Small laboratories and electronics workshops want to hand over repetitive bench work, such as loading testers and sorting parts, to a machine that shares the bench with people. They need a seven-axis collaborative arm with its controller in the base and a depth camera beside the tool, so that it can reach round fixtures and find parts that lie loosely.

We build precision instruments in small series and expect to sell 400 arms a year through dealers. Dealers also do the repairs, so they must be able to exchange one failed joint with hand tools, whatever angle it stopped at. An arm may cost €8,000 to make, and tooling for all its parts €60,000.

The arm works indoors and is wiped down daily. No cable may run outside between foot and tool. It must hold its pose when power fails. The stop button has two channels, and the arm will be assessed to ISO 10218-1. Users connect by Ethernet or radio.

| Need | Target or limit |
|---|---|
| Payload | 5 kg, centred up to 50 mm beyond the tool face |
| Reach, shoulder to tool face | at least 580 mm |
| Joint speed | at least 150°/s |
| Joint travel | twisting ±150°, bending ±90° |
| Repeatability | ±0.05 mm |
| Arm mass | at most 8.25 kg |
| Supply | 48 V, 450 W |
| Base | within a 160 mm circle, plugs excepted |
| Hand on the camera, borne by its mounting | 150 N along the tool's axis |
| Stop button to power off | at most 0.6 s |
| Bench | four M6 on a 104 mm circle, 30° either side of the left-right line; two 4 mm dowels on that line, 100 mm apart |
| Grippers | six M4 on a 55 mm circle, 4 mm dowel, M8 eight-pole plug, 24 V 1 A |
| Camera | 90 × 25 × 30 mm module, two M3 threads 45 mm apart, USB 3 to the user's computer |

The designer's answer:

**Five kilograms at arm's length**

The worst pose is the arm stretched out level. I make shoulder to elbow 278 mm, elbow to wrist 240 and wrist to tool face 135, which gives 653 mm of reach. With the load centred 50 mm further out, the payload alone puts 49 N × 0.703 m = 34 N m on the shoulder. The arm beyond it should weigh about 5.9 kg, centred near 0.31 m, which adds 18. So the shoulder must hold about 52 N m, and by the same sum the elbow 27 and the wrist 10.

Twisting and bending joints alternate, so the tubes stay in line and the elbow can swing aside while the hand stays put. A fork at each bending joint would carry load on both sides, but it needs two seams and two bearings. I use one-sided joints with a crossed roller bearing, which takes the tilting moment alone.

Repeatability picks the gear. A planetary gear with 3 arcminutes of backlash lets the tool wander 0.0009 × 580 = 0.5 mm at the brief's reach, ten times the limit. Strain wave gears have practically none. Belts from motors in the base would save weight in the arm, but they would have to pass the twisting joints.

One joint size throughout would be simplest. In the last three joints, though, the large motor and gear would add almost 1 kg of bought parts. So there are three sizes, plus a short version for the tool joint:

| Joints | Motor × 101 × 0.72 | Must hold |
|---|---|---|
| 1, 2 | 0.77 → 56 N m | 52, at joint 2 |
| 3, 4 | 0.42 → 31 N m | 27 |
| 5, 6 | 0.18 → 13 N m | 10 |
| 7 | 0.11 → 8 N m, gear limit 7.7 | load up to 150 mm off axis |

**A joint that lets the cables through**

With no cable outside, everything runs through the middle of the joints. Slip rings would allow endless turning, but the brief asks only for ±150°, and USB 3 through slip rings is costly. I use a hollow motor shaft with a still thinner tube inside it. The lined way is 12.5 mm in the first four joints and 7.5 in the wrist. Two supply wires, one four-core cable (1.8 mm each) and the 2.4 mm camera cable pass through. A loop in each neck takes the twist.

The inner tube turns with the output, so it also brings the output's angle back to the motor end. One board there reads both a magnet ring on the shaft and a coded disc on the tube. An encoder at the output would need a second board, with leads across the joint.

The large unit is 102 mm long. Put wholly into one link, it would make the domes stick out by that much. It straddles the seam instead, with 47.5 mm of motor, brake and board on one side and 54.6 mm of bearing and gear on the other.

The housing is turned from 6061. A 4.5 mm web joins its nose to its body and carries the arm's bending moment, so both inside corners have fillets. The gear's flexible cup is fixed to the nose through a steel seat that also clamps the bearing. The ring gear drives an output ring of 7075. The shaft is 42CrMo4, because its wall is only 0.75 mm at the bearings.

Each joint has a spring-applied brake that closes without current. At the shoulder it holds 0.8 × 101 = 81 N m, 1.5 times the load.

**Exchanging a dead joint**

A unit is built and run in on the bench, then screwed into its link by a ring of axial screws. In the large size their heads clear the output ring's 74.1 mm collar by 0.2 mm all round, so they can be reached at any angle of the output. The next link slides over the collar and a key, which fits one way only, and is held by radial M3 screws. A silicone band stretched into a groove covers them. To exchange a joint, the dealer peels off the band, takes out the radial screws, pulls off the arm beyond, undoes the axial screws and unplugs the unit in front of its seat. The harness plugs are wider than the lined way, so their contacts must come out before the wires are drawn through. The camera cable parts at couplers; only the last two joints share a length.

**Shells at 400 a year**

The links are bent, hollow, and narrower inside their ends than behind them, so a metal core could not be drawn out. That rules out die casting, quite apart from the tooling budget. Milling from solid would mean split shells with lids and seams. I have them sand cast in A356 over a core, with 3.6 mm walls, and machined only at the two ends. The forearm link's neck is about 40 × 56 mm at its slimmest. At its joint's 70 N m peak it sees 70,000 / 4,600 = 15 MPa.

The cost aim also decides what is shared. The first four joints use the same shaft bearings, encoder parts and drive board, and the last three share a smaller set. The housings, rings and shafts are plain turned work.

**Controller under the first joint**

The base is cast too. The first joint hangs down to 66 mm above the bench, and the power and controller boards go beneath it as a stack on the bottom plate, with a small connector board behind the panel. One upright board would be easier to reach, but the three need 65 cm² together. To pass the 72 mm opening in the foot it would be 90 mm high, and the joint hangs in the way. The power board is 68 mm across and passes that opening. Its leads are long enough to be plugged with the stack drawn out.

Each stop channel has its own timer, latch and 48 V switch, and the switches are in series. The controller first brakes the arm under control. After 0.45 s the timers cut the power, whatever the processor does.

**The camera on its stalk**

The head must stand clear of the gripper, so the camera's centre lies 94 mm from the tool's axis. An arm cast in one with the flange would spoil a simple turned part. The flange carries a milled tongue instead, and an investment-cast bracket slides over it. A 150 N push at the middle of the head gives 150 × 0.0645 = 9.7 N m at the tongue's seat. Over 5.5 mm that pulls each of its two M3 screws with 880 N, against about 2.8 kN of preload.

**Against the brief**

- Payload: to be tested. The holding torques exceed the loads at every joint, but the shoulder has only 7% to spare, on estimated weights and gear losses, so it isn't shown to suffice. Both must be measured before release; if they use up the 7%, joint 2 needs a stronger motor. Motor heating belongs to that test.
- Reach: met, 653 mm.
- Speed: the drives are set for 180°/s, or 3,030 rpm at the motor. To be tested under load.
- Travel: met. Twisting joints turn ±175° and bending joints at least ±110°. The limits are in the controller only; there are no hard stops. Cable life is to be tested.
- Repeatability: to be tested.
- Mass: missed. I estimate 9.4 kg against 8.25. Seven brakes account for 0.63 kg, and I keep them because every joint must hold. Shortening the links by the 73 mm of reach to spare would save only about 5 cm² × 7.3 cm × 2.7 g/cm³ = 0.1 kg. Can you accept the heavier arm? If not, it must lose 1.15 kg before release, plus whatever the hand releases on the brakes add. Which parts can give that up is still to be worked out.
- Supply: 48 V, with the controller holding the arm to 450 W. Lifting with joints 2, 4 and 6 together at 150°/s takes about 90 × 2.6 / 0.72 = 325 W before winding losses. Full speed at full load is to be tested.
- Base: met, 141 mm including the antenna.
- Hand on the camera: the tongue's two screws hold it at the middle of the head. The neck's M2.5 screws on the tongue, and pushes at the head's ends, are to be tested.
- Stop: 0.45 s by design. The time is to be tested.
- ISO 10218-1: missed. Someone caught by the arm without power can be freed only by forcing its brakes. The rest is still to be assessed, including whether axis limits without hard stops are allowed.
- Holding without power: met by the brakes' ratings, 81, 45 and 18 N m at the joints against 52, 27 and 10.
- Outside cables: met, none.
- Daily wiping: to be tested at the seams, and at the brakes' hand releases once these are designed and sealed.
- Bench, gripper and camera interfaces, Ethernet and radio: met in their fits. The foot has four M6 clearance holes on 104 mm and two 4 mm dowel holes 100 mm apart. The flange has six M4 on 55 mm, a 4 mm dowel hole and an eight-pole M8 socket. The 90 × 25 × 30 mm camera sits on two M3 screws 45 mm apart, and the panel has an RJ45 socket and an antenna. The gripper's 24 V 1 A and USB 3 through six couplers are to be tested.
- Joint exchange: to be tested with a dealer's tools. At bending joints, the screws that face the link before need an angled key.
- Cost and tooling: not costed. Both must be, against €8,000 and €60,000, before release. Sand castings, shared joint parts and turned pieces serve them.

Two weak spots remain. The brakes have no hand release, so a dead shoulder must be forced round against roughly 81 / 0.72 = 112 N m, or 170 N at the tool. That is slightly more than the gear's 107 N m peak. Before any arm goes to a customer, every brake must get a hand release that works from outside without power and closes when let go, so that someone caught by the arm can be freed. It will add some mass, and the arm must be held up while a brake is open, or it sinks onto them. Still to be worked out are how a pull from outside reaches each brake's armature, how its way through the casting is sealed, and how it parts when a joint is exchanged. And if the radial screws' friction carried nothing, the key would press on the cast slot with 2.8 kN over 2.7 × 7.5 mm, or 138 MPa, at the large gear's peak. As cast, A356 yields below that, and no heat treatment is specified yet. The castings must be ordered as T6, and that joint needs a torque test.

design.py (build123d, millimetres) builds the pieces and their assembly, and ends with product, the parts list, where each made piece names the folder of its shop programs. Its other words: bodies: what moves as one, the first standing still; joins: how the copies of a body hold; joints: a tree, each at 0 in the pose drawn; couples: gears, screws, belts and cables; cables: drawn only; order: each copy with the way it comes from, and how far; show: about six seconds of the product at work; stands: false if it is held, hung or bolted down; mounted: what a wall, door or bench holds; yearly: how many are made in a year; spec: the ratings, loads, sizes and flows of such a product; drives: what moves each axis; tools: tool points with their payload; tolerances: datums, sizes and fits that matter, by piece. Part 1 of 3:

FILE: design.py
"""Seven-axis collaborative arm, 5 kg, with its controller in the base and a depth camera at the flange."""
import math
from functools import cache
from types import SimpleNamespace

from build123d import *


# ---- Skeleton ----
BASE_HEIGHT, SHOULDER_HEIGHT = 114, 261
UPPER_ARM, FOREARM, HAND = 278, 240, 135
POSE = (-6, 35, 0, -79.5, 38.5, -84.5, 1)
RANGE = (175, 125, 175, 130, 175, 110, 175)  # each way from straight up; J6 ends before the camera can meet the forearm
SPEED, RATIO, EFFICIENCY = 180, 101, 0.72

# ---- Link shells. The pitch axis is Y, the roll axis Z. A row steers one oval section: throat y, z, back y, z, half width ----
WALL = 3.6
SHOULDER_ROWS = ((-43, -130, 43, -130, 43), (-43, -114, 43, -122.5, 43), (-43, -97, 48.5, -108.5, 42), (-14.5, -80, 57, -86, 37.5), (7.5, -62.5, 63, -51, 35.5),
                 (11, -48, 63, -21, 38), (10, -44, 60, 12, 41), (8, -43, 50, 40, 43), (6, -43, 20, 43, 43), (4, -43, 4, 43, 43))
UPPER_ROWS = ((-37, -137, 37, -137, 37), (-37, -121, 37, -124.5, 37), (-37, -97.5, 42, -109.5, 35), (-11.5, -77, 48, -84.5, 34), (10.5, -60, 54, -46.5, 35),
              (18.5, -48.5, 59, -14.5, 36.5), (19, -44, 62, 18, 40), (17, -43, 55, 43, 42), (15, -43, 30.5, 43, 43), (13, -43, 13, 43, 43))
ELBOW_ROWS = ((-37, -124, 37, -124, 37), (-37, -110, 37, -116.5, 37), (-37, -94, 40.5, -103, 35.5), (-13.5, -76, 47, -79, 33.5), (1.5, -57, 55, -41.5, 33.5),
              (7.5, -41.5, 62, -14, 33.5), (12, -38, 64.5, 12.5, 34.5), (10, -37, 53, 34.5, 36), (8, -37, 22, 37, 37), (6, -37, 6, 37, 37))
FOREARM_ROWS = ((-31.5, -132, 31.5, -132, 31.5), (-31.5, -119.5, 31.5, -122, 31.5), (-28.5, -97, 36, -106, 29.5), (-1, -74.5, 46, -82, 28), (16, -55.5, 53, -45, 27),
                (17.5, -42.5, 55.5, -15.5, 31.5), (17, -38, 56.5, 14, 35), (15, -37, 47.5, 34, 37), (13, -37, 21.5, 37, 37), (11, -37, 11, 37, 37))
WRIST_ROWS = ((-31.5, -91, 31.5, -91, 31.5), (-31.5, -81.5, 31.5, -85.5, 31.5), (-30.5, -61.5, 35.5, -74, 31), (-7, -54.5, 40.5, -56, 26.5), (8.5, -45, 50.5, -30.5, 25),
              (15, -37, 56.5, -10.5, 28), (16, -33, 58.5, 9, 31), (15, -31.5, 49.5, 27.5, 32), (13.5, -31.5, 24.5, 31.5, 31.5), (12, -31.5, 12, 31.5, 31.5))
END_ROWS = ((-31.5, -75, 31.5, -75, 31.5), (-31.5, -67.5, 31.5, -68.5, 31.5), (-30.5, -54.5, 33.5, -61.5, 31), (-28, -40, 35, -57, 31), (-16, -36.5, 37.5, -52.5, 30.5),
            (6, -37.5, 41.5, -44, 29.5), (8.5, -34.5, 44.5, -16, 29.5), (9, -32, 45, 15, 30.5), (8, -31.5, 37, 31.5, 30.5), (6.5, -31.5, 19, 31.5, 31.5), (5, -31.5, 5, 31.5, 31.5))
SECTIONS_A_ROW = 4

# ---- Joint units. Z is the joint's axis, from the driving link's face toward the driven link. All inside them ----
FLANGE, BAND_FROM, BAND_TO, BAND_STEP, BAND_WALL, BAND_STRETCH = 2, 2.5, 17, 1, 1.25, 0.013
RING_FROM, SLEEVE_FROM, BEARING_FROM, SCREW_ROW = 2.5, 5.5, 6, 11.5
RIM, LEDGE, CORE_STOCK = 9, 1.5, 1.5  # the rims inside a link's two ends, and what boring takes off them
PLAY, SLIDE, GRIP, BOND, CLINCH = 0.03, 0.07, 0.02, 0.04, 0.08  # on the diameter: close seats, seats pushed together by hand, press fits, bonded seats, clinch posts
PINCH, LIP_GRIP, SPRING_GRIP = 0.01, 0.4, 0.2  # the cup seat is ground to suit its bearing, and clamps it with 7 to 16 kN; seal lips and wave springs are drawn into what they press
SEAT_SPIGOT, SEAT_WEB, SEAT_RIM, SEAT_FILLET = 1.5, 1.5, 1, 0.3  # the cup seat: inside the bearing, between bearing and cup, and round the cup's boss
SLEEVE_PLAY = 0.01  # H7/g6: a sleeve's screws, at 1.3 N m, close this play and clamp it on the output ring's collar
FIRST_SCREW = 15  # degrees from the key, which lies between two sleeve screws
NECK_SHADE = 30  # no sleeve screw stands within this angle of its link's neck, where no key would reach it
LOCK_PITCH, LOCK_RELIEF, SEAL_WIDTH, SPRING_HEIGHT = 0.75, 1.2, 3, 1
COVER, COVER_HUB, SHIELD_FLANGE, GEAR_ROOM, ROOT_FILLET = 2.6, 8.1, 2, 0.6, 1.5
KEY, KEY_SEAT, KEY_FROM, KEY_SLOT_TO, KEY_PLAY = (5, 5, 10), 2.3, 6, 16.3, 0.02  # DIN 6885 C; it clocks a link on its output ring and carries the torque
PITCH = {2: 0.4, 2.5: 0.45, 3: 0.5, 4: 0.7}
CLEAR = {2: 2.4, 2.5: 2.9, 3: 3.4}
CAP_HEAD = {2: 3.8, 2.5: 4.5, 3: 5.5}
FLAT_HEAD = {2: 4.48, 2.5: 5.6, 3: 6.72}
DOWEL, DOWEL_HOLE, DOWEL_LENGTH, SPANNER_HOLE, LEAD_HOLE = 2.5, 2.48, 6, 1.5, 5.5
CUP_DOWELS, CUP_DOWEL_LENGTH, HOLD_SCREWS, HOLD_SINK = 3, 12, 2, 0.1
SEAT_DOWEL_PLAY, CUP_DOWEL_PLAY = 0.02, 0.06  # the cup seat is reamed with its housing; the bought cup needs room for the scatter of both hole patterns
SHAFT_FLAT, LINER_WALL = 0.3, 0.25
STANDOFF, STANDOFF_ANGLE, NONIUS_ANGLE, OUT_ANGLE, LEAD_ANGLE, PLUG_FLANGE = 5, 60, 35, 120, 270, 2
CARRIER_FACE, RING_FACE = -1.3, -3.7  # from the brake's rear face: where the magnet rings' seat lies, and their faces, 0.4 from the nonius chip
DISC_GAP = 0.5  # between the output's encoder disc and the tube's bearing
WIRE_CLIP, CLIP_GAP = (2, 7, 2.6), 1.3
WIRE, CAMERA_WIRE, PHASE_WIRE, WIRE_PITCH, WIRE_LIFT, COUPLER = 1.8, 2.4, 1.2, 2, 1.4, (4, 12)
# In each neck the cables lie in a service loop: it takes the joint's twist, and lets the next unit be plugged outside its seat.
# For each link: y and z where the looped run starts, the loop's place along that run, and its length
LOOP_WIDTH, LOOP_RISE, CAMERA_ASIDE = 16, 4.4, -4.2
LOOPS = ((16, -80, 0.5, 20), (46.5, -38, 0.5, 28), (14, -79, 0.5, 20), (42.5, -33, 0.4, 28), (14, -58, 0.25, 16), (37, -10, 0.45, 16))
# The corners of the other loops. In the flange, from the tool face: the harness coils once round J7's hub, and is plugged with the flange held off its seat; the camera cable loops above it
FLANGE_COIL = ((-16.5, 0, -19.5), (-12, -14, -21.5), (4, -17, -25.5), (17, -5.5, -27.5), (14.5, 10.5, -27.5), (-3, 18, -27), (-12, 9.5, -21.5))
FLANGE_LOOP = ((1.6, 0, -19), (17.4, 0, -19), (17.4, -15.2, -18), (2.2, -15.2, -17))
END_LOOP = ((-13, 35.5, -8), (-4.5, 36, -33.5), (-22, 29.5, -33.5), (-22, 31.5, -10.5), (-4, 34, -10.5), (-6, 32, -41))  # the camera cable in the end link, opposite the harness's loop
# The panel's leads are long enough to be plugged with the board stack drawn out of the foot, or the panel off its seat
SUPPLY_LOOP = ((-13, -10, 28.5), (-28, -1, 28), (-26, 14, 26), (-9.5, 13.5, 24.5))
STOP_LOOP = ((11.5, -20, 26.5), (-2, -7, 28), (-7, 13, 28), (9.5, 13, 24))
IO_LOOP = ((14.5, -10, 21), (30, -4, 24), (30, 15, 24), (13, 14.5, 21.5))
PORT_LOOP = ((0, -13, 54), (-22, -2, 56), (-20, 18, 55), (0, 14, 53))
COAX_LOOP = ((-12.5, -33, 68.5), (-28, -22, 58), (-28, 10, 46), (-12.5, 10, 44))

# What the arm's four joints share, and what the wrist's three share
ARM = SimpleNamespace(name="Arm", shaft=17, land=18, ball=(17, 23, 4), ball_name="6703-2RS", shaft_seal=24, tube=15, bore=13, tube_ball=(15, 21, 4), tube_ball_name="6702-ZZ", neck=23,
                      brake_width=9, brake_hub=3, brake_screw=10, circle=41, shield=3.5, ring=(31.6, 35), out_ring=29.4, out_thick=2, track=11.24, board=48, board_flat=24, board_hole=13,
                      hole_offset=0, board_thick=1.6, parts=3.9, sockets="Drive", harness=(6, 13, 3.4), socket_in=18.5, socket_out=15, motor_socket=(4, 13, 3))
WRIST = SimpleNamespace(name="Wrist", shaft=12, land=13, ball=(12, 18, 4), ball_name="6701-2RS", shaft_seal=19, tube=10, bore=8, tube_ball=(10, 15, 4), tube_ball_name="6700-ZZ", neck=17,
                        brake_width=7, brake_hub=2.3, brake_screw=8, circle=34, shield=3, ring=(25.4, 28.4), out_ring=23.4, out_thick=1.5, track=8.19, board=40, board_flat=16.5, board_hole=10,
                        hole_offset=1.1, board_thick=1.2, parts=2.9, sockets="Wrist", harness=(5, 10, 2.4), socket_in=12, socket_out=11, motor_socket=(3.6, 10, 3))


def unit(**sizes):
    """A joint's sizes, with the levels along its axis that follow from them."""
    s = SimpleNamespace(**sizes)
    core = s.core
    s.band_seat = s.tube - 2 * BAND_STEP
    s.band_bore = round(s.band_seat * (1 - BAND_STRETCH), 1)
    s.sleeve = round(s.mount_circle - CAP_HEAD[s.mount] - 0.4, 1)  # the mount screws pass outside the output ring, so a dead joint comes out at whatever angle its brake holds
    s.body = s.pilot - 0.6
    s.shield_circle = (s.body + s.motor) / 2
    s.brake_circle = s.brake - 5
    s.disc = 2 * s.lead - LEAD_HOLE - 1
    s.lock = s.roller[1] + 2
    s.bearing_to = BEARING_FROM + s.roller[2]
    s.nose = s.bearing_to - SEAT_SPIGOT
    s.cup_from = s.bearing_to + SEAT_WEB
    s.gear_to = s.cup_from + s.cup_length
    s.gear_from = s.gear_to - s.gear_width
    s.wave_from, s.wave_to = s.gear_from - 0.5, s.gear_to - 0.3
    s.journal = s.gear_to + 0.4
    s.shaft_to = s.journal + core.ball[2]
    s.spring_to = s.shaft_to + SPRING_HEIGHT
    s.front = s.gear_to + COVER_HUB
    s.stack_to = s.floor - 0.5 - s.winding
    s.stack_from = s.stack_to - s.stack
    s.shield_to = s.stack_from - s.winding - 0.5
    s.shield_from = s.shield_to - core.shield
    s.back = s.shield_from + SHIELD_FLANGE
    s.ball_from = s.shield_from + 1
    s.brake_from = s.shield_from - core.brake_width
    s.tube_ball_from = s.brake_from + RING_FACE + core.out_thick + DISC_GAP
    s.shaft_from = s.tube_ball_from + core.tube_ball[2] + 0.3
    s.rings = s.brake_from + RING_FACE
    s.board_to = s.brake_from - STANDOFF
    s.board_from = s.board_to - core.board_thick
    s.rated = min(round(s.motor_torque * RATIO * EFFICIENCY), s.mean)
    return s


# mean and peak are the gear's limits. With the gear's losses a brake holds twice what its joint carries; a stronger one would not slip near the gear's peak
LARGE = unit(name="Large", length="Large", brakes="Arm", core=ARM, tube=86, pilot=72, mount_circle=79, mount=2.5, mounts=12, screw=3, count=12, sink=1.1, floor=-2.5,
             motor=62, stack=14, winding=3.5, air=43, rotor=34, motor_torque=0.77, lead=27.5, brake=62, brake_torque=0.8, roller=(40, 65, 10), seal=(45, 52), throat=56, clamp=47,
             series="high-torque", frame=20, mean=64, peak=107, gear=70, gear_width=7.5, gear_circle=62, gear_count=12, gear_screw=16, hold_screw=12,
             cup=51.5, cup_length=29, boss=34, boss_thick=3, boss_bore=20, cup_circle=28, cup_count=15, cup_screw=14)
MEDIUM = unit(name="Medium", length="Medium", brakes="Medium", core=ARM, tube=74, pilot=61, mount_circle=67.6, mount=2, mounts=16, screw=2.5, count=12, sink=0.1, floor=-2.5,
              motor=52, stack=13, winding=3.5, air=36, rotor=27, motor_torque=0.42, lead=22, brake=52, brake_torque=0.45, roller=(30, 55, 10), seal=(35, 42), throat=47, clamp=36,
              series="high-torque", frame=17, mean=51, peak=70, gear=60, gear_width=6.5, gear_circle=53, gear_count=12, gear_screw=14, hold_screw=10,
              cup=43.8, cup_length=26.5, boss=29, boss_thick=2.5, boss_bore=19, cup_circle=24, cup_count=15, cup_screw=12)
WRIST_SIZES = dict(name="Small", brakes="Wrist", core=WRIST, tube=63, pilot=51, mount_circle=56.6, mount=2, mounts=10, screw=2.5, sink=0.8, floor=-1.2,
                   motor=43, winding=3, air=28, rotor=20, lead=18, brake=42, brake_torque=0.18, roller=(25, 41, 8), seal=(28, 35), throat=37.5, clamp=30,
                   frame=14, gear=50, gear_circle=43, gear_count=8, hold_screw=10, cup=35, boss=23.5, boss_thick=2.5, boss_bore=14, cup_circle=19, cup_count=12, cup_screw=12)
SMALL = unit(length="Small", count=9, stack=10, motor_torque=0.18, series="high-torque", mean=14, peak=36, gear_width=6, cup_length=23.5, gear_screw=14, **WRIST_SIZES)
TOOL = unit(length="Tool", count=6, stack=6, motor_torque=0.11, series="flat", mean=7.7, peak=19, gear_width=4.5, cup_length=11, gear_screw=12, **WRIST_SIZES)  # it only rolls the tool, so it is built short
UNITS = (LARGE, LARGE, MEDIUM, MEDIUM, SMALL, SMALL, TOOL)

# ---- Base ----
BASE_OUTLINE = ((58, 0), (57, 26), (54.3, 50), (48, 76), (44, 97), (43, BASE_HEIGHT))
BOLT_CIRCLE, BOLT_ANGLES, BOLT_HOLE, RECESS, RECESS_FLOOR = 104, (30, 150, 210, 330), 6.6, 12, 16  # for M6
BOLT_SEAT, BOLT_SEAT_Z = 13, 14.5  # spot faces, bare of paint, for cap heads on ISO 7089 washers
FOOT_DOWEL, FOOT_DOWEL_DEPTH, FOOT_DOWEL_ANGLES, FOOT_DOWEL_CIRCLE = 4, 5, (0, 180), 100
FOOT, FOOT_OPENING, PLATE, PLATE_THICK, PLATE_REBATE, PLATE_CIRCLE = 8, 72, 86, 2, 2.5, 79
FOOT_EDGE = 0.5  # the chamfer round the milled foot
PANEL_Y, BOSS_WIDTH, BOSS_EAVE, BOSS_CROWN, BOSS_LEAN, BOSS_CORNER, BOSS_BLEND = -48, 73, 83.5, 94, 1.5, 3, 2.5
PANEL_WIDTH, PANEL_FOOT, PANEL_EAVE, PANEL_CROWN, PANEL_THICK, PANEL_CORNER = 67, 0.5, 82, 92, 2, 2
PANEL_SCREWS = [(x, z) for x in (-30, 30) for z in (4.5, 78.5)]
WINDOW_WIDTH, WINDOW_FROM, WINDOW_TO, WINDOW_CORNER, FRONT_WALL = 54, 10, 85, 3.5, 6
AERIAL_AT, CAMERA_USB_AT, USB_AT, LAN_AT = (-12.5, 68.5), (13, 72.5), (-12, 46.5), (10, 45)
POWER_AT, SIGNAL_AT, ROUND_HOLE, AERIAL_HOLE = (-14.5, 24.5), (14.5, 24.5), 16.2, 6.5
USB_MOUTH, USB_SHELL, LAN_SHELL, CUT_OUT_PLAY = (12.5, 5.1), (14.2, 6.8), (17, 15.4), 0.6  # USB A and RJ45
CAMERA_USB_SCREWS = [(x, 7) for x in (-5.2, 5.2)]
PORT_POSTS, PORT_POST, PORT_POST_SEAT, PORT_BOARD, PORT_BOARD_Z = [(x, 46) for x in (-22.5, 22.5)], 14, (4.4, 1.1), (52, 24), 46
STACK_POSTS, STACK_POST, STACK_GAP, POST_HOLE = [(x, y) for x in (-20, 20) for y in (-13, 20)], 8, 25, 4.2
BOARD_THICK, POWER_BOARD, BOARD_FRONT, CONTROL_BOARD = 1.6, 68, -19, (50, 44)
POWER_BOARD_Z = PLATE_REBATE - PLATE_THICK + STACK_POST
CONTROL_BOARD_Z = POWER_BOARD_Z + BOARD_THICK + STACK_GAP
DUMP_SOCKET = (5, 10, 2.4)
# Each lead in the base has a socket of its own poles and pitch, so no plug fits another's
SUPPLY_SOCKET = SimpleNamespace(body=(10.2, 5.2, 7), poles=2, rows=1, pitch=5, drill=1.3, amps=15)
STOP_SOCKET = SimpleNamespace(body=(9.9, 4.5, 6), poles=4, rows=1, pitch=2, drill=0.8, amps=2)
ARM_SOCKET = SimpleNamespace(body=(12.6, 7, 7), poles=6, rows=2, pitch=3, drill=1.3, amps=10.5)
LINK_SOCKET = SimpleNamespace(body=(13, 5, 6), poles=16, rows=2, pitch=1.25, drill=None, amps=1.5)
PORT_SOCKET = SimpleNamespace(body=(11.5, 5, 6), poles=12, rows=2, pitch=1.5, drill=None, amps=2)
IO_SOCKET = SimpleNamespace(body=(12, 5, 6), poles=10, rows=2, pitch=2, drill=None, amps=3)
SUPPLY_PLUG, STOP_PLUG, LINK_PLUG, ARM_PLUG, DUMP_PLUG = (-9.5, -13), (9.5, -13), (0, 19), (0, 28), (0, -15.5)
PORT_PLUG, IO_PLUG, COAX_PLUG = (0, -13), (13, -3), (-12.5, -14)
RESISTOR, RESISTOR_Y, RESISTOR_SCREWS, RESISTOR_TERMINAL, RESISTOR_FUSE = (50, 26, 1), 3.5, 21, (-14, -6), (11, 5, 3.4)  # the braking resistor, on the bottom plate

# ---- Tool flange and camera. Z is the tool's axis, from the tool face outward; X points to the camera ----
TOOL_CIRCLE, TOOL_DEPTH, TOOL_DOWEL, TOOL_DOWEL_ANGLE = 55, 7, 4, -75  # six M4
DISC, DISC_THICK, DISC_CIRCLE, DISC_HOLE, DISC_HOLE_AT = 45, 3, 36, 2, (20, -138)
FLANGE_ROOM, FLANGE_LEDGE, FLANGE_EYE, WRIST_BOARD, WRIST_CIRCLE, WRIST_STANDOFF = 43, -7, 27, 41, 34, 4
WRIST_BOARD_Z = FLANGE_LEDGE - WRIST_STANDOFF
BUTTON, BUTTON_Z, BUTTON_FLOOR, BUTTON_STEM = (18, 11), -16.5, 27.5, 4  # its pocket and stem
TOOL_SOCKET, TOOL_SOCKET_PITCH, TOOL_SOCKET_COLLAR, TOOL_SOCKET_RECESS, TOOL_SOCKET_FLOOR, TOOL_SOCKET_Z = 10, 0.75, (12, 2), 12.5, 28.5, -23  # M8 A socket for a gripper, opposite the button
WRIST_PLUG, WRIST_CLIP, TOOL_PLUG, TOOL_LEAD_SOCKET = (-9, 10.5), (-9, 5), (0, -12), (7.5, 4, 2.6)  # on the wrist board
TONGUE, TONGUE_SEAT, TONGUE_SCREWS, SIDE_SCREW_X, CAMERA_WAY, CAMERA_WAY_Z = (21, 38, 11), 29.5, (-7, 8.5), 45, 6, -16
BACK_SCREW_X, BACK_SCREW_Y, TONGUE_GRIP = 37, 14.5, 6.5  # two screws draw the tongue against the neck's back
SOCKET_DEPTH, SOCKET_CORNER, SOCKET_KEY, SOCKET_STOCK = TONGUE[0] + 0.5, 3.2, 5.5, 0.4  # one larger corner lets the head on one way only
NECK_WIDTH, NECK_THICK, NECK_Z, NECK_FLARE, NECK_EDGE, NECK_BLEND = 46, 18, -15, (81, 46), 3, 1.8
NECK_ROOT, NECK_LIP = 16, 1.2  # the blend into the flange is cast on the neck, and ends in a lip
CAMERA_X, HEAD_FACE, HEAD_BACK, HEAD_FRONT_SIZE, HEAD_BACK_SIZE, HEAD_WALL = 94, 8, -26, (107, 29), (119, 41), 2.2
GLASS, GLASS_THICK, LID, LID_EDGE, LID_SCREWS, LID_OFFSET = (99, 22), 1.5, 7, 5, 53, 2.5  # the lid's seam and its screws, off centre so that it fits one way
CAMERA, CAMERA_SCREWS, LENS, LENSES = (90, 25, 30), 45, 9, (-32, -17, 0, 33)  # colour lens, two infrared lenses and the projector
GASKET, GASKET_THICK, GASKET_SQUEEZE = (88, 17), 2.5, 0.3  # foam, keeps the projector's light from the lenses
CAMERA_FROM = HEAD_FACE - GLASS_THICK - GASKET_THICK * (1 - GASKET_SQUEEZE) - CAMERA[2]  # its face stays clear of the window's cast ledge

# ---- Where links and joint units lie ----
AXIS = [Rot(0, 0, POSE[0])]
for n, rise in ((1, SHOULDER_HEIGHT), (3, UPPER_ARM), (5, FOREARM)):
    AXIS.append(AXIS[-1] * Pos(0, 0, rise) * Rot(0, POSE[n], 0))
    AXIS.append(AXIS[-1] * Rot(0, 0, POSE[n + 1]))
LINKS = [SimpleNamespace(name=name, rows=rows, place=place, index=k, rolls=k % 2 == 0) for k, (name, rows, place) in enumerate((
    ("Shoulder link", SHOULDER_ROWS, AXIS[0] * Pos(0, 0, SHOULDER_HEIGHT) * Rot(0, 0, 180)),
    ("Upper arm link", UPPER_ROWS, AXIS[1] * Rot(0, 180, 0)),
    ("Elbow link", ELBOW_ROWS, AXIS[2] * Pos(0, 0, UPPER_ARM)),
    ("Forearm link", FOREARM_ROWS, AXIS[3] * Rot(180, 0, 0)),
    ("Wrist link", WRIST_ROWS, AXIS[4] * Pos(0, 0, FOREARM) * Rot(0, 0, 180)),
    ("End link", END_ROWS, AXIS[5] * Rot(0, 180, 0))))]
BASE_SEAT = Location(Plane((0, 0, BASE_HEIGHT), (0, 1, 0), (0, 0, 1)))
JOINT = [BASE_SEAT]
for link in LINKS:  # a link is screwed on one unit's output by its sleeve, and carries the next unit in its seat
    link.driver, link.driven = UNITS[link.index], UNITS[link.index + 1]
    link.seat = Location(Plane((0, link.rows[-1][0], 0), (0, 0, -1), (0, -1, 0)) if link.rolls else Plane((0, 0, link.rows[0][1]), (0, 1, 0), (0, 0, -1)))
    link.sleeve = link.place.inverse() * JOINT[-1]
    JOINT.append(link.place * link.seat)
SHOULDER_LINK, UPPER_LINK, ELBOW_LINK, FOREARM_LINK, WRIST_LINK, END_LINK = LINKS
TOOL_FACE = AXIS[6] * Pos(0, 0, HAND)
FLANGE_SLEEVE = TOOL_FACE.inverse() * JOINT[6]
PANEL = Pos(0, PANEL_Y, 0) * Rot(90, 0, 0)
UP, DOWN = (Align.CENTER, Align.CENTER, Align.MIN), (Align.CENTER, Align.CENTER, Align.MAX)


# ---- Features ----
def polar(r, angle):
    return r * math.cos(math.radians(angle)), r * math.sin(math.radians(angle))


def circle(d, count, start=0):
    return [polar(d / 2, start + 360 * k / count) for k in range(count)]


def spots(points, z, flip=False):
    return [Pos(x, y, z) * Rot(180 * flip, 0, 0) for x, y in points]


def mount_spots(s):
    return circle(s.mount_circle, s.mounts, 180 / s.mounts)


def radial(s):
    """The sleeve's screws, with Z outward from the band's seat."""
    return [Rot(0, 0, FIRST_SCREW + 360 * k / s.count) * Pos(s.band_seat / 2, 0, SCREW_ROW) * Rot(0, 90, 0) for k in range(s.count)]


def sleeve_screws(j):
    if j % 2 == 0:
        return radial(UNITS[j])
    return [spot for spot in radial(UNITS[j]) if (LINKS[j].sleeve * spot).z_axis.direction.get_angle(Vector(0, 0, -1)) > NECK_SHADE]


def sleeve_plugs(j):
    """The output ring's holes that take no sleeve screw are plugged, or they would let grease past the seal."""
    return [spot for spot in radial(UNITS[j]) if spot not in sleeve_screws(j)]


def broken(corners, way):
    """A turned contour (diameter, z, chamfer) with its chamfers drawn. way: 1 outside, -1 inside."""
    ends = [(corners[0][0] - way, corners[0][1]), *corners, (corners[-1][0] - way, corners[-1][1])]
    points = []
    for before, (d, z, *size), after in zip(ends, corners, ends[2:]):
        for other in (before, after) if size else ():
            points.append((d + math.copysign(2 * size[0], other[0] - d), z) if abs(other[1] - z) < 1e-6 else (d, z + math.copysign(size[0], other[1] - z)))
        points += [] if size else [(d, z)]
    return points


def half_section(outside, inside):
    with BuildSketch(Plane.XZ) as section:
        with BuildLine():
            Polyline([(d / 2, z) for d, z in broken(outside, 1) + broken(inside, -1)[::-1]], close=True)
        make_face()
    return section.sketch


def ring_section(bore, d, z0, z1, edge=0.3):
    return half_section([(d, z0, edge), (d, z1, edge)], [(bore, z0, edge), (bore, z1, edge)])


def round_corners(turned, corners):
    for d, z, radius in corners:
        fillet(turned.edges().filter_by(GeomType.CIRCLE).filter_by(lambda edge: math.dist((edge.radius, edge.arc_center.Z), (d / 2, z)) < 0.01), radius)


def rod(d, z0, z1, mode=Mode.ADD):
    with Locations((0, 0, z0)):
        Cylinder(d / 2, z1 - z0, align=UP, mode=mode)


def bore(d, depth):
    Cylinder(d / 2, depth, align=DOWN, mode=Mode.SUBTRACT)


def tap_depths(d, grip):
    """Depth of the thread and of its drilling, for a screw that goes in by grip."""
    return round(grip + 1.6 * PITCH[d], 1), round(grip + 3.4 * PITCH[d], 1)


def tapped(d, grip):
    thread, drilled = tap_depths(d, grip)
    bore(d, thread)
    bore(d - PITCH[d], drilled)


def countersunk(d, depth, sink=0.0):
    top = FLAT_HEAD[d] / 2 + sink + 0.3
    with Locations((0, 0, 0.3)):
        bore(CLEAR[d], depth + 0.3)
        Cone(d / 2, top, top - d / 2, align=DOWN, mode=Mode.SUBTRACT)


def arch(width, foot, eave, crown, corner, lean=0.0):
    with BuildSketch() as outline:
        with BuildLine():
            Polyline((lean - width / 2, eave), (-width / 2, foot), (width / 2, foot), (width / 2 - lean, eave))
            ThreePointArc((lean - width / 2, eave), (0, crown), (width / 2 - lean, eave))
        make_face()
        fillet(outline.vertices().group_by(Axis.Y)[-1], corner)
    return outline.sketch


def oval(size, z, less=0.0):
    """An outline of the camera's head."""
    with BuildSketch(Plane((CAMERA_X, 0, z))) as outline:
        SlotOverall(size[0] - 2 * less, size[1] - 2 * less, rotation=90)
    return outline.sketch


def sleeve_bore(s):
    """What is bored out of a sleeve: the output ring's seat, and room for the gear."""
    return [(s.sleeve, SLEEVE_FROM, 0.5), (s.sleeve, BAND_TO), (s.gear + GEAR_ROOM, BAND_TO), (s.gear + GEAR_ROOM, s.gear_to + COVER + GEAR_ROOM / 2)]


def sleeve_wall(s):
    return (s.band_seat - s.sleeve) / 2


def key_slot(s, place):
    """The slot through a sleeve's wall, open at its mouth."""
    with Locations(place * Pos(s.sleeve / 2 - 1, 0, SLEEVE_FROM)):
        Box((s.tube - s.sleeve) / 2 + 1, KEY[0] + KEY_PLAY, KEY_SLOT_TO - SLEEVE_FROM, align=(Align.MIN, Align.CENTER, Align.MIN), mode=Mode.SUBTRACT)


def seat_bore(s):
    return [(s.pilot, s.back - 4.3), (s.pilot, 0, 0.5)]


def board_room(s):
    """Where a neck closes in on a joint unit, the cast wall is milled clear of the brake, the board and its parts. Diameter and floor of each step."""
    return [(s.brake + 1.2, s.brake_from - 0.5), (s.core.board + 1.4, s.board_from - 0.5), (s.core.board - 1, s.board_from - s.core.parts)]


def plug(inside):
    """The half section of what a boring takes out."""
    points = broken(inside, -1)
    with BuildSketch(Plane.XZ) as section:
        with BuildLine():
            Polyline([(0, points[0][1]), *((d / 2, z) for d, z in points), (0, points[-1][1])], close=True)
        make_face()
    return section.sketch


def dowel_spot(s):
    return polar((s.pilot + s.tube) / 4, 180)


def cut_seat(s, place):
    """The seat of a joint unit: pilot bore, tapped holes and dowel."""
    revolve(place * plug(seat_bore(s)), Axis(place), mode=Mode.SUBTRACT)
    with Locations([place * spot for spot in spots(mount_spots(s), 0)]):
        tapped(s.mount, 8 - FLANGE)
    with Locations(place * Pos(dowel_spot(s))):
        bore(DOWEL_HOLE, DOWEL_LENGTH - FLANGE + 0.5)


# ---- Links ----
def station(rows, t):
    """The section at t, from 0 at the first row to the last row's number, on the cubic B-spline that the rows steer."""
    rows = [[2 * a - b for a, b in zip(*rows[:2])], *rows, [2 * b - a for a, b in zip(*rows[-2:])]]
    k = max(min(int(t), len(rows) - 4), 0)
    u = t - k
    weights = ((1 - u) ** 3, 3 * u ** 3 - 6 * u * u + 4, -3 * u ** 3 + 3 * u * u + 3 * u + 1, u ** 3)
    return [sum(w * row[i] for w, row in zip(weights, rows[k:k + 4])) / 6 for i in range(5)]


def skin_point(rows, t, angle):
    y0, z0, y1, z1, half = station(rows, t)
    back = (1 - math.cos(angle)) / 2
    return Vector(half * math.sin(angle), y0 + (y1 - y0) * back, z0 + (z1 - z0) * back)


def shell_point(rows, t, angle, wall):
    """The point that lies wall under the skin."""
    along = skin_point(rows, t + 1e-4, angle) - skin_point(rows, t - 1e-4, angle)
    around = skin_point(rows, t, angle + 1e-4) - skin_point(rows, t, angle - 1e-4)
    return skin_point(rows, t, angle) - around.normalized().cross(along.normalized()).normalized() * wall


@cache
def link_body(rows, wall=0.0):
    """One smooth loft from the roll end, round the dome, to the pitch face; with wall, the room inside it."""
    sections, steps = [], 12
    for k in range(SECTIONS_A_ROW * (len(rows) - 1) + 1):
        points = [shell_point(rows, k / SECTIONS_A_ROW, math.pi * i / steps, wall) for i in range(steps + 1)]
        speed = points[1].X * (math.pi / steps) / math.sin(math.pi / steps)
        sections.append(Wire([Edge.make_spline(points, [(speed, 0, 0), (-speed, 0, 0)], parameters=list(range(steps + 1)), scale=False)]))
    half = Shell.make_loft(sections).face()
    ends = [Face(Wire([*end.edges(), *end.mirror(Plane.YZ).edges()])) for end in (sections[0], sections[-1])]
    return Solid(Shell([half, half.mirror(Plane.YZ), *ends]))


def rim(place, bore, tube, face, back):
    """Narrows a core to bore from an end's face to the rim's back, from where it runs into the wall at 45 degrees."""
    way, d = math.copysign(1, back - face), tube - 2
    revolve(place * half_section([(d, face - way), (d, back + way * (d - bore) / 2)], [(bore, face - way), (bore, back)]), Axis(place), mode=Mode.SUBTRACT)
    with Locations(place):
        rod(bore, *sorted((face, back)))


def link_core(link):
    """The room in a link as it is cast: a rim is left inside each end."""
    a, b = link.driver, link.driven
    with BuildPart() as core:
        add(link_body(link.rows, WALL))
        rim(link.sleeve, sleeve_bore(a)[-1][0] - 2 * CORE_STOCK, a.tube + 4 * link.rolls, SLEEVE_FROM, BAND_TO + LEDGE)
        rim(link.seat, b.pilot - 2 * CORE_STOCK, b.tube + 4 * (not link.rolls), 0, -RIM)
    return core.part


def make_link(link):
    a, b = link.driver, link.driven
    with BuildPart() as shell:
        add(link_body(link.rows))
        with Locations(link.sleeve):
            rod(a.band_seat, SLEEVE_FROM, BAND_TO)
        add(link_core(link), mode=Mode.SUBTRACT)
        revolve(link.sleeve * plug(sleeve_bore(a)), Axis(link.sleeve), mode=Mode.SUBTRACT)
        with Locations([link.sleeve * spot for spot in sleeve_screws(link.index)]):
            countersunk(3, sleeve_wall(a) + 1, a.sink)
        key_slot(a, link.sleeve)
        cut_seat(b, link.seat)
        for d, floor in board_room(b):
            with Locations(link.seat):
                bore(d, -floor)
    return shell.part


def make_band(s):
    """As moulded: stretched on its sleeve it comes level with the link. Its thin lip hangs clear over the mount screws, which stand still."""
    outer, lip = s.band_bore + 2 * BAND_WALL, s.band_seat - 0.2
    with BuildPart() as band:
        revolve(half_section([(outer, BAND_FROM, 0.2), (outer, BAND_TO, 0.2)], [(lip, BAND_FROM), (lip, SLEEVE_FROM), (s.band_bore, SLEEVE_FROM + 0.5), (s.band_bore, BAND_TO)]))
    return band.part


# ---- Joint units: made pieces ----
# The housing's rim is the bright ring at each seam, and the land under the output seal is hard anodised
def housing_profile(s):
    core, nose, step = s.core, s.roller[0] - 0.01, s.floor + SEAL_WIDTH
    return ([(s.body, s.back, 0.3), (s.body, -6), (s.pilot - SLIDE, -5), (s.pilot - SLIDE, 0), (s.tube, 0, 0.3), (s.tube, FLANGE, 0.3), (s.seal[0], FLANGE),
             (s.seal[0], BEARING_FROM, 0.3), (nose, BEARING_FROM), (nose, s.nose, 0.5)],
            [(s.motor + BOND, s.back, 0.3), (s.motor + BOND, s.stack_to), (s.motor - 2.4, s.stack_to), (s.motor - 2.4, s.floor), (core.shaft_seal, s.floor, 0.3), (core.shaft_seal, step),
             (core.land + 1, step), (core.land + 1, s.nose, 0.3)])


def web_fillets(s):
    """The web between nose and body carries the arm's bending moment. Diameter, level and radius of its two inside corners."""
    return [(s.seal[0], FLANGE, ROOT_FILLET), (s.motor - 2.4, s.floor, 1)]


def cup_spots(s, dowels=False):
    """On the cup's bolt circle three dowels stand among the screws."""
    return [spot for k, spot in enumerate(circle(s.cup_circle, s.cup_count)) if (k % (s.cup_count // CUP_DOWELS) == 0) == dowels]


def cup_grip(s, length=None):
    return (length or s.cup_screw) - s.boss_thick - (s.cup_from - s.nose)


def make_housing(s):
    with BuildPart() as housing:
        revolve(half_section(*housing_profile(s)))
        round_corners(housing, web_fillets(s))
        with Locations(spots(mount_spots(s), FLANGE)):
            bore(CLEAR[s.mount], FLANGE)
        with Locations((*dowel_spot(s), FLANGE)):
            bore(DOWEL + 0.1, FLANGE)
        with Locations(spots(cup_spots(s), s.nose)):
            tapped(s.screw, cup_grip(s))
        with Locations(spots(cup_spots(s, True), s.nose)):
            bore(s.screw - GRIP, cup_grip(s, CUP_DOWEL_LENGTH) + 0.5)
        with Locations(spots(circle(s.shield_circle, 4, 45), s.back, True)):
            tapped(2, 6 - SHIELD_FLANGE)
    return housing.part


def shield_profile(s):
    """The thin rear bearing locates the shaft. It is bonded in its seat: a press would close its raceway."""
    core = s.core
    ball, top = core.ball[1], s.ball_from + core.ball[2] - 0.3
    return ([(s.body, s.shield_from, 0.3), (s.body, s.back), (s.motor, s.back), (s.motor, s.shield_to, 0.3), (ball + 3, s.shield_to), (ball + 3, top, 0.3)],
            [(ball - 2.4, s.shield_from, 0.2), (ball - 2.4, s.ball_from), (ball + PLAY, s.ball_from), (ball + PLAY, top, 0.3)])


def lead_spot(s):
    return polar(s.lead, LEAD_ANGLE)


def make_end_shield(s):
    with BuildPart() as shield:
        revolve(half_section(*shield_profile(s)))
        with Locations(spots(circle(s.shield_circle, 4, 45), s.back)):
            bore(2.2, SHIELD_FLANGE)
        with Locations(spots(circle(s.brake_circle, 3), s.shield_to)):
            bore(2, s.core.shield)
        with Locations((*lead_spot(s), s.shield_to)):
            bore(LEAD_HOLE, s.core.shield)
    return shield.part


def shaft_profile(s):
    """One ground land takes the shaft seal's lip and the wave generator. Under the lip it is hardened."""
    core = s.core
    land, journal, shoulder, hub, way = core.land + GRIP, core.shaft + 0.01, core.shaft + 1.6, s.rotor - PLAY, core.tube + 0.5
    rear = s.ball_from + core.ball[2]
    return ([(journal, s.shaft_from, 0.2), (journal, rear), (shoulder, rear), (shoulder, s.stack_from), (hub, s.stack_from, 0.3), (hub, s.stack_to),
             (s.rotor + 2, s.stack_to), (s.rotor + 2, s.stack_to + 1, 0.2), (land, s.stack_to + 1), (land, s.journal, 0.2), (journal, s.journal), (journal, s.shaft_to, 0.2)],
            [(way, s.shaft_from, 0.2), (way, s.shaft_to, 0.2)])


def shaft_flats(s):
    """On which diameter, and from where to where, the flats run that drive and stop the wave generator and the brake's disc. Neither runs under a bearing."""
    return [(s.core.land, s.wave_from + 0.5, s.journal), (s.core.shaft, s.shaft_from, s.shield_from - 0.8)]


def flat_block(d, z0, z1, mode):
    with Locations((d / 2 - SHAFT_FLAT, 0, z0)):
        Box(1, 6, z1 - z0, align=(Align.MIN, Align.CENTER, Align.MIN), mode=mode)


def make_motor_shaft(s):
    with BuildPart() as shaft:
        revolve(half_section(*shaft_profile(s)))
        for flat in shaft_flats(s):
            flat_block(*flat, Mode.SUBTRACT)
    return shaft.part


def output_ring_profile(s):
    relief, seat = BEARING_FROM + 0.3, s.roller[1] + 0.01
    return ([(s.gear, RING_FROM, 0.3), (s.gear, SLEEVE_FROM), (s.sleeve - SLEEVE_PLAY, SLEEVE_FROM, 0.3), (s.sleeve - SLEEVE_PLAY, BAND_TO, 0.3), (s.gear, BAND_TO), (s.gear, s.gear_from, 0.3)],
            [(s.lock, RING_FROM), (s.lock, relief - LOCK_RELIEF), (s.lock + 0.3, relief - LOCK_RELIEF), (s.lock + 0.3, relief), (seat, relief, 0.2), (seat, s.bearing_to),
             (s.throat, s.bearing_to), (s.throat, s.gear_from, 0.3)])


def gear_grip(s):
    return s.gear_screw - COVER - s.gear_width


def hold_spots(s):
    """Between the cover's screws two small ones fix the ring gear, so that it is in place before the wave generator goes in."""
    return circle(s.gear_circle, HOLD_SCREWS, 180 / s.gear_count)


def hold_grip(s):
    return s.hold_screw + HOLD_SINK - s.gear_width


def key_face(s):
    """The floor of the key's seat, under the middle of its round nose; X points forward."""
    return Plane((s.sleeve / 2 - KEY_SEAT, 0, KEY_FROM + KEY[2] - KEY[0] / 2), (0, 0, 1), (1, 0, 0))


def make_output_ring(s):
    with BuildPart() as ring:
        revolve(half_section(*output_ring_profile(s)))
        with BuildSketch(key_face(s)):
            SlotCenterPoint((-KEY[2] / 2, 0), (0, 0), KEY[0])
        extrude(amount=KEY_SEAT, mode=Mode.SUBTRACT)
        with Locations(spots(circle(s.gear_circle, s.gear_count), s.gear_from)):
            tapped(s.screw, gear_grip(s))
        with Locations(spots(hold_spots(s), s.gear_from)):
            tapped(2, hold_grip(s))
        with Locations(radial(s)):
            bore(3, (s.band_seat - s.roller[1]) / 2 + 1)
    return ring.part


def lock_ring_profile(s):
    return ([(s.lock, RING_FROM, 0.4), (s.lock, BEARING_FROM, 0.4)],
            [(s.seal[1], RING_FROM, 0.2), (s.seal[1], BEARING_FROM - 0.3), (s.throat, BEARING_FROM - 0.3), (s.throat, BEARING_FROM)])


def spanner_spots(s):
    return circle((s.lock + s.seal[1]) / 2, 4)


def make_lock_ring(s):
    with BuildPart() as ring:
        revolve(half_section(*lock_ring_profile(s)))
        with Locations(spots(spanner_spots(s), RING_FROM, True)):
            bore(SPANNER_HOLE, 2)
    return ring.part


def cup_seat_profile(s):
    """It is of steel, for its rim holds the arm on. The rim meets the roller bearing's inner ring first; the cup's screws then draw it down on the housing's nose."""
    spigot, top, eye = s.roller[0] - 0.02, s.cup_from + SEAT_RIM, s.core.land + 1
    return ([(spigot, s.nose + PINCH, 0.3), (spigot, s.bearing_to), (s.clamp, s.bearing_to, 0.2), (s.clamp, top, 0.2)],
            [(eye, s.nose + PINCH, 0.2), (eye, s.cup_from), (s.boss + 0.02, s.cup_from), (s.boss + 0.02, top, 0.1)])


def cup_holes(s, z, depth, play):
    with Locations(spots(cup_spots(s), z)):
        bore(s.screw + 0.2, depth)
    with Locations(spots(cup_spots(s, True), z)):
        bore(s.screw + play, depth)


def seat_fillets(s):
    return [(s.roller[0] - 0.02, s.bearing_to, SEAT_FILLET)]


def make_cup_seat(s):
    with BuildPart() as seat:
        revolve(half_section(*cup_seat_profile(s)))
        round_corners(seat, seat_fillets(s))
        cup_holes(s, s.cup_from, s.cup_from - s.nose, SEAT_DOWEL_PLAY)
    return seat.part


def cover_profile(s):
    """The shaft's front bearing floats in it against a wave spring, right beside the wave generator, which it centres in the ring gear."""
    core, top, recess, step = s.core, s.gear_to + COVER, s.gear_to + 1.2, s.front - 1.4
    eye, ball = core.tube - 0.4, core.ball[1]
    return ([(s.gear, s.gear_to, 0.3), (s.gear, top, 0.2), (ball + 3, top), (ball + 3, step, 0.5), (core.tube + 5, step), (core.tube + 5, s.front, 0.5)],
            [(s.throat, s.gear_to, 0.2), (s.throat, recess), (ball + 0.02, recess, 0.3), (ball + 0.02, s.spring_to), (eye, s.spring_to), (eye, s.front, 0.2)])


def make_gear_cover(s):
    with BuildPart() as cover:
        revolve(half_section(*cover_profile(s)))
        with Locations(spots(circle(s.gear_circle, s.gear_count), s.gear_to + COVER)):
            countersunk(s.screw, COVER)
    return cover.part


def tube_profile(s):
    """It is ground from end to end. Its front is pressed in the gear cover; its rear takes a bearing and the output's magnet ring."""
    core, seat = s.core, s.core.tube - 0.4 + 0.03
    return ([(core.tube - BOND, s.rings, 0.3), (core.tube - BOND, s.spring_to), (seat, s.spring_to), (seat, s.front, 0.2)],
            [(core.bore, s.rings, 0.3), (core.bore, s.front, 0.3)])


def make_cable_tube(s):
    with BuildPart() as tube:
        revolve(half_section(*tube_profile(s)))
    return tube.part

def carrier_profile(core):
    """From the brake's rear face. It is of steel: its spigot backs the motor's magnet ring and screens the output's ring from it."""
    top, spigot, skirt, cup = core.brake_width - 0.3 - core.brake_hub, core.ring[0] - PLAY, CARRIER_FACE - 1.5, core.out_ring + 0.8
    ball, seat, shaft = core.tube_ball[1] + PLAY, RING_FACE + core.out_thick + DISC_GAP + core.tube_ball[2], core.shaft + 0.01 + BOND
    return ([(spigot, skirt, 0.2), (spigot, CARRIER_FACE), (core.ring[1], CARRIER_FACE), (core.ring[1], -0.3, 0.2), (core.neck, -0.3), (core.neck, top, 0.3)],
            [(cup, skirt), (cup, CARRIER_FACE), (ball, CARRIER_FACE, 0.2), (ball, seat), (ball - 1.6, seat), (ball - 1.6, seat + 0.3), (shaft, seat + 0.3), (shaft, top, 0.2)])


def make_encoder_carrier(core):
    with BuildPart() as carrier:
        revolve(half_section(*carrier_profile(core)))
    return carrier.part


def board_holes(core):
    return circle(core.circle, 3, STANDOFF_ANGLE)


def clip_radius(core):
    return core.socket_out - core.harness[0] / 2 - CLIP_GAP


def make_drive_board(core):
    with BuildPart() as board:
        with BuildSketch():
            Circle(core.board / 2)
            if core.board_flat < core.board / 2:  # in a slim neck the cables pass a flat
                split(bisect_by=Plane.YZ.offset(core.board_flat), keep=Keep.BOTTOM)
            with Locations(polar(-core.hole_offset, -NONIUS_ANGLE)):
                Circle(core.board_hole / 2, mode=Mode.SUBTRACT)
            with Locations(board_holes(core)):
                Circle(1.1, mode=Mode.SUBTRACT)
        extrude(amount=core.board_thick)
    return board.part


# ---- Joint units: bought pieces ----
# Outlines only, without teeth, rollers or balls. Bearings, motors and gear sets have the sizes and ratings of stock ones, the cups with a large bore;
# brakes, seals and magnet rings are ordered to fit
def make_ring(inner, outer, z0, z1, edge=0.3):
    with BuildPart() as ring:
        revolve(ring_section(inner, outer, z0, z1, edge))
    return ring.part


def make_ball_ring(size, outer):
    d, od, width = size
    part = d + (od - d) * 0.322
    return make_ring(part + 0.4, od, 0, width, 0.2) if outer else make_ring(d, part, 0, width, 0.2)


def make_roller_ring(s, outer):
    d, od, _ = s.roller
    pitch = (d + od) / 2 - 0.4
    return make_ring(pitch + 0.3, od, BEARING_FROM, s.bearing_to, 0.4) if outer else make_ring(d, pitch - 0.3, BEARING_FROM, s.bearing_to, 0.4)


def make_lip_seal(d, od):
    with BuildPart() as seal:
        revolve(half_section([(od, 0, 0.3), (od, SEAL_WIDTH, 0.3)], [(d + 1.2, 0), (d + 1.2, 1.2), (d - LIP_GRIP, 2), (d - LIP_GRIP, 2.4), (d + 1, SEAL_WIDTH)]))
    return seal.part


def make_liner(bore, z0, z1):
    """A sleeve that keeps cables off the metal, flared at the end from which it is pushed in."""
    d, way = bore + BOND, bore - 2 * LINER_WALL
    with BuildPart() as liner:
        revolve(half_section([(d, z0), (d, z1), (d + 1.5, z1), (d + 1.5, z1 + 0.3)], [(way, z0), (way, z1 + 0.3, 0.2)]))
    return liner.part


def make_wave_spring(core):
    thick, turns = 0.3, [math.radians(15 * i) for i in range(24)]
    wave, outer = (SPRING_HEIGHT + SPRING_GRIP - thick) / 2, core.ball[1] / 2 - 0.3
    rims = [Edge.make_spline([(r * math.cos(a), r * math.sin(a), wave + wave * math.cos(3 * a)) for a in turns], periodic=True) for r in (outer * 0.85, outer)]
    with BuildPart() as spring:
        extrude(Face.make_surface_from_curves(*rims), amount=thick, dir=(0, 0, 1))
    return spring.part


def make_stator(s):
    with BuildPart() as stack:
        revolve(ring_section(s.air, s.motor, s.stack_from, s.stack_to))
        with Locations((0, 0, s.stack_from)), PolarLocations(s.air / 2, 12):
            Box(2, 1.2, s.stack, align=UP, mode=Mode.SUBTRACT)  # slot mouths
    return stack.part


def make_windings(s):
    with BuildPart() as coils:
        for z, out in ((s.stack_to, s.winding), (s.stack_from - s.winding, 0)):
            revolve(ring_section(s.air + 2.6, s.motor - 4.4, z, z + s.winding, 0.8))
            with Locations((0, 0, z + out)), PolarLocations((s.air + s.motor) / 4, 12, 15):
                Box((s.motor - s.air) / 2, 0.8, s.winding, mode=Mode.SUBTRACT)  # between the coils
    return coils.part


def make_rotor(s):
    with BuildPart() as rotor:
        revolve(ring_section(s.rotor, s.air - 1, s.stack_from, s.stack_to))
        with Locations((0, 0, s.stack_from)), PolarLocations(s.air / 2 - 0.5, 14):
            Box(3, 0.6, s.stack, align=UP, mode=Mode.SUBTRACT)  # between the magnets
    return rotor.part


def make_flexspline(s):
    skin, top = s.cup_from + 1.6, s.cup_from + s.boss_thick
    with BuildPart() as cup:
        revolve(half_section([(s.boss, s.cup_from, 0.1), (s.boss, skin), (s.cup - 0.4, skin, 0.4), (s.cup - 0.4, s.gear_from), (s.cup, s.gear_from), (s.cup, s.gear_to)],
                             [(s.boss_bore, s.cup_from), (s.boss_bore, top), (s.boss, top), (s.boss + 1, skin + 0.5), (s.cup - 1.2, skin + 0.5, 0.2), (s.cup - 1.2, s.gear_to)]))
        cup_holes(s, top, s.boss_thick, CUP_DOWEL_PLAY)
    return cup.part


def make_ring_gear(s):
    spigot = s.throat - 0.02
    with BuildPart() as gear:
        revolve(half_section([(spigot, s.gear_from - 1, 0.3), (spigot, s.gear_from), (s.gear, s.gear_from, 0.3), (s.gear, s.gear_to, 0.3), (spigot, s.gear_to), (spigot, s.gear_to + 1, 0.3)],
                             [(s.cup + 0.2, s.gear_from - 1, 0.3), (s.cup + 0.2, s.gear_to + 1, 0.3)]))
        with Locations(spots(circle(s.gear_circle, s.gear_count), s.gear_to)):
            bore(CLEAR[s.screw], s.gear_width)
        with Locations(spots(hold_spots(s), s.gear_to)):
            countersunk(2, s.gear_width, HOLD_SINK)
    return gear.part


def make_wave_generator(s):
    with BuildPart() as cam:
        revolve(ring_section(s.core.land, s.cup - 1.3, s.wave_from, s.wave_to, 0.2))
        revolve(ring_section(s.core.land + 4, s.cup * 0.68, s.wave_from + 2, s.wave_to + 1), mode=Mode.SUBTRACT)  # the cam's web
        revolve(ring_section(s.cup * 0.8, s.cup * 0.91, s.wave_to - 0.8, s.wave_to + 1), mode=Mode.SUBTRACT)  # between the flexible bearing's races
        flat_block(s.core.land, s.wave_from + 0.5, s.wave_to - 0.2, Mode.ADD)
    return cam.part


def brake_screw_seat(core):
    return core.brake_width - (core.brake_screw - core.shield + 0.3)


def make_brake_body(s):
    core, width = s.core, s.core.brake_width
    with BuildPart() as body:
        revolve(ring_section(core.neck + 1.5, s.brake, 0, width))
        rod(s.disc + 1, width - 2.6, width - 0.9, Mode.SUBTRACT)  # between armature and end plate
        with Locations(spots(circle(s.brake_circle, 3), 0, True)):
            bore(2.2, width)
            bore(4.2, brake_screw_seat(core))
        with Locations(spots(board_holes(core), 0, True)):
            bore(2, 4)
        with Locations(Rot(0, 0, LEAD_ANGLE) * Pos(s.lead - LEAD_HOLE / 2, PHASE_WIRE / 2, 0)):
            Box(10, LEAD_HOLE + PHASE_WIRE, width, align=(Align.MIN, Align.CENTER, Align.MIN), mode=Mode.SUBTRACT)  # way for the leads
    return body.part


def make_brake_disc(s):
    core, width = s.core, s.core.brake_width
    with BuildPart() as disc:
        revolve(ring_section(core.shaft, core.neck - 1, width - 0.3 - core.brake_hub, width - 0.3, 0.2))
        revolve(ring_section(core.neck - 2, s.disc, width - 2.5, width - 1, 0.2))
        flat_block(core.shaft, width - 0.1 - core.brake_hub, width - 0.8, Mode.ADD)
    return disc.part


def make_motor_socket(core):
    depth, width, height = core.motor_socket
    with BuildPart() as socket:
        Box(depth, width, height, align=UP)
        with Locations((0, 0, height)):
            Box(depth - 1.2, width - 1.2, height - 1, align=DOWN, mode=Mode.SUBTRACT)
    return socket.part


def make_motor_plug(core):
    """It sits on the brake's back, and mates as the drive board goes on its standoffs."""
    depth, width, height = core.motor_socket
    with BuildPart() as block:
        Box(depth, width, PLUG_FLANGE, align=DOWN)
        Box(depth - 1.4, width - 1.4, PLUG_FLANGE + height - 1.1, align=DOWN)
        chamfer(block.edges().group_by(Axis.Z)[0], 0.4)
    return block.part


def make_key():
    width, height, length = KEY
    with BuildPart() as key:  # DIN 6885 C
        with BuildSketch():
            Circle(width / 2)
            Rectangle(length - width / 2, width, align=(Align.MAX, Align.CENTER))
        extrude(amount=height)
    return key.part


def make_socket(size):
    """A keyed board socket with its crimp plug in it."""
    with BuildPart() as socket:
        Box(*size, align=UP)
        with Locations((0, 0, size[2])):
            Box(*(size[0], 2) if size[0] < size[1] else (2, size[1]), 0.3, align=DOWN, mode=Mode.SUBTRACT)  # key
    return socket.part


def make_cap_screw(d, length):
    with BuildPart() as screw:  # ISO 4762
        rod(d, -length, 0)
        rod(CAP_HEAD[d], 0, d)
        chamfer(screw.edges().sort_by(Axis.Z)[0], 0.12 * d)
        with BuildSketch(Plane.XY.offset(d)):
            RegularPolygon((d - 0.5) / 2, 6, major_radius=False)
        extrude(amount=-0.55 * d, mode=Mode.SUBTRACT)
    return screw.part


def make_flat_screw(d, length):
    with BuildPart() as screw:  # ISO 10642
        rod(d, -length, -0.5)
        Cone(d / 2, FLAT_HEAD[d] / 2, (FLAT_HEAD[d] - d) / 2, align=DOWN)
        chamfer(screw.edges().sort_by(Axis.Z)[0], 0.1 * d)
        with BuildSketch():
            RegularPolygon(d / 3, 6, major_radius=False)
        extrude(amount=-0.44 * d, mode=Mode.SUBTRACT)
    return screw.part


def make_set_screw(d, length):
    with BuildPart() as screw:  # ISO 4026
        rod(d, -length, 0)
        chamfer(screw.edges().sort_by(Axis.Z)[0], 0.12 * d)
        with BuildSketch():
            RegularPolygon(d / 4, 6, major_radius=False)
        extrude(amount=-d / 2, mode=Mode.SUBTRACT)
    return screw.part


def make_wire_clip():
    length, width, height = WIRE_CLIP
    with BuildPart() as clip:
        Box(length, width, height, align=UP)
        with BuildSketch(Plane.YZ):
            with Locations((0, WIRE_LIFT)):
                SlotCenterToCenter(2 * WIRE_PITCH, WIRE)
                Rectangle(WIRE - 0.4, height, align=(Align.CENTER, Align.MIN))  # the wires snap in one by one
        extrude(amount=length, both=True, mode=Mode.SUBTRACT)
    return clip.part


def make_dowel(d, length):
    with BuildPart() as pin:  # ISO 2338
        rod(d, 0, length)
        chamfer(pin.edges().filter_by(GeomType.CIRCLE), 0.2)
    return pin.part


def make_standoff(d, length, stud, flats):
    with BuildPart() as standoff:
        with BuildSketch():
            RegularPolygon(flats / 2, 6, major_radius=False, rotation=30)
        extrude(amount=length)
        rod(d, -stud, 0)
        rod(d, length - 1.75 * d, length, Mode.SUBTRACT)
    return standoff.part


# ---- Base ----
def base_outline(wall=0.0):
    with BuildSketch(Plane.XZ) as section:
        with BuildLine():
            Spline([(r - wall, z) for r, z in BASE_OUTLINE], tangents=[(-0.02, 1), (-0.02, 1)])
            Polyline((BASE_OUTLINE[0][0] - wall, 0), (0, 0), (0, BASE_HEIGHT), (BASE_OUTLINE[-1][0] - wall, BASE_HEIGHT))
        make_face()
    return section.sketch


def base_body(front=Plane(PANEL)):
    with BuildPart() as body:
        revolve(base_outline())
        extrude(PANEL * Pos(0, 0, 12) * arch(BOSS_WIDTH, 0, BOSS_EAVE, BOSS_CROWN, BOSS_CORNER, BOSS_LEAN), amount=-45)
        fillet([edge for edge in body.edges(Select.NEW) if edge.center().Z > 1], BOSS_BLEND)
        split(bisect_by=front, keep=Keep.BOTTOM)
        with BuildSketch(Plane.XY.offset(RECESS_FLOOR)):
            with Locations([Rot(0, 0, angle) * Pos(BOLT_CIRCLE / 2 + 10, 0) for angle in BOLT_ANGLES]):
                SlotCenterToCenter(20, RECESS)
        extrude(amount=BASE_HEIGHT - RECESS_FLOOR - 10, taper=-1, mode=Mode.SUBTRACT)
    return body.part


@cache
def base_core():
    with BuildPart() as core:
        revolve(base_outline(WALL))
        with Locations([Rot(0, 0, angle) * Pos(BOLT_CIRCLE / 2, 0) for angle in BOLT_ANGLES]):
            rod(BOLT_SEAT + 2 * WALL, 0, BASE_HEIGHT, Mode.SUBTRACT)  # behind the bolts' recesses
        with Locations((0, PANEL_Y + FRONT_WALL, WINDOW_FROM - 1)):
            Box(WINDOW_WIDTH + 1, 25, WINDOW_TO - WINDOW_FROM + 1.5, align=(Align.CENTER, Align.MIN, Align.MIN))
        split(bisect_by=Plane(PANEL).offset(-FRONT_WALL), keep=Keep.BOTTOM)
        foot = 2 * BASE_OUTLINE[0][0]
        revolve(half_section([(foot, 0), (foot, FOOT + 8)], [(FOOT_OPENING - 10, 0), (FOOT_OPENING - 10, FOOT), (foot - 16, FOOT)]), mode=Mode.SUBTRACT)
        rod(FOOT_OPENING - 2 * CORE_STOCK, 0, FOOT)
        rim(BASE_SEAT, LARGE.pilot - 2 * CORE_STOCK, LARGE.tube + 2, 0, -RIM)
    return core.part


def bolt_spots():
    return [polar(BOLT_CIRCLE / 2, angle) for angle in BOLT_ANGLES]


def foot_dowel_spots():
    return [polar(FOOT_DOWEL_CIRCLE / 2, angle) for angle in FOOT_DOWEL_ANGLES]


def panel_seat():
    return arch(PANEL_WIDTH + 0.4, -3, PANEL_EAVE + 0.2, PANEL_CROWN + 0.2, PANEL_CORNER + 0.2)


def make_base():
    with BuildPart() as base:
        add(base_body())
        chamfer(base.faces().sort_by(Axis.Z)[0].edges(), FOOT_EDGE)
        add(base_core(), mode=Mode.SUBTRACT)
        cut_seat(LARGE, BASE_SEAT)
        rod(PLATE, 0, PLATE_REBATE, Mode.SUBTRACT)
        rod(FOOT_OPENING, 0, FOOT, Mode.SUBTRACT)
        with Locations(spots(circle(PLATE_CIRCLE, 4), FOOT)):
            bore(2.5, FOOT)
        with Locations(spots(bolt_spots(), RECESS_FLOOR)):
            bore(BOLT_HOLE, RECESS_FLOOR)
        with Locations(bolt_spots()):
            rod(BOLT_SEAT, BOLT_SEAT_Z, BASE_HEIGHT, Mode.SUBTRACT)
        with Locations(spots(foot_dowel_spots(), 0, True)):
            bore(FOOT_DOWEL, FOOT_DOWEL_DEPTH)
        extrude(PANEL * panel_seat(), amount=-PANEL_THICK, mode=Mode.SUBTRACT)
        with BuildSketch(Plane(PANEL)):
            with Locations((0, (WINDOW_FROM + WINDOW_TO) / 2)):
                RectangleRounded(WINDOW_WIDTH, WINDOW_TO - WINDOW_FROM, WINDOW_CORNER)
        extrude(amount=-FRONT_WALL - 0.5, mode=Mode.SUBTRACT)
        with Locations([PANEL * spot for spot in spots(PANEL_SCREWS, -PANEL_THICK)]):
            tapped(2.5, 6 - PANEL_THICK)
    return base.part


def camera_usb_screws():
    return [(CAMERA_USB_AT[0] + x, CAMERA_USB_AT[1] + y) for x, y in CAMERA_USB_SCREWS]
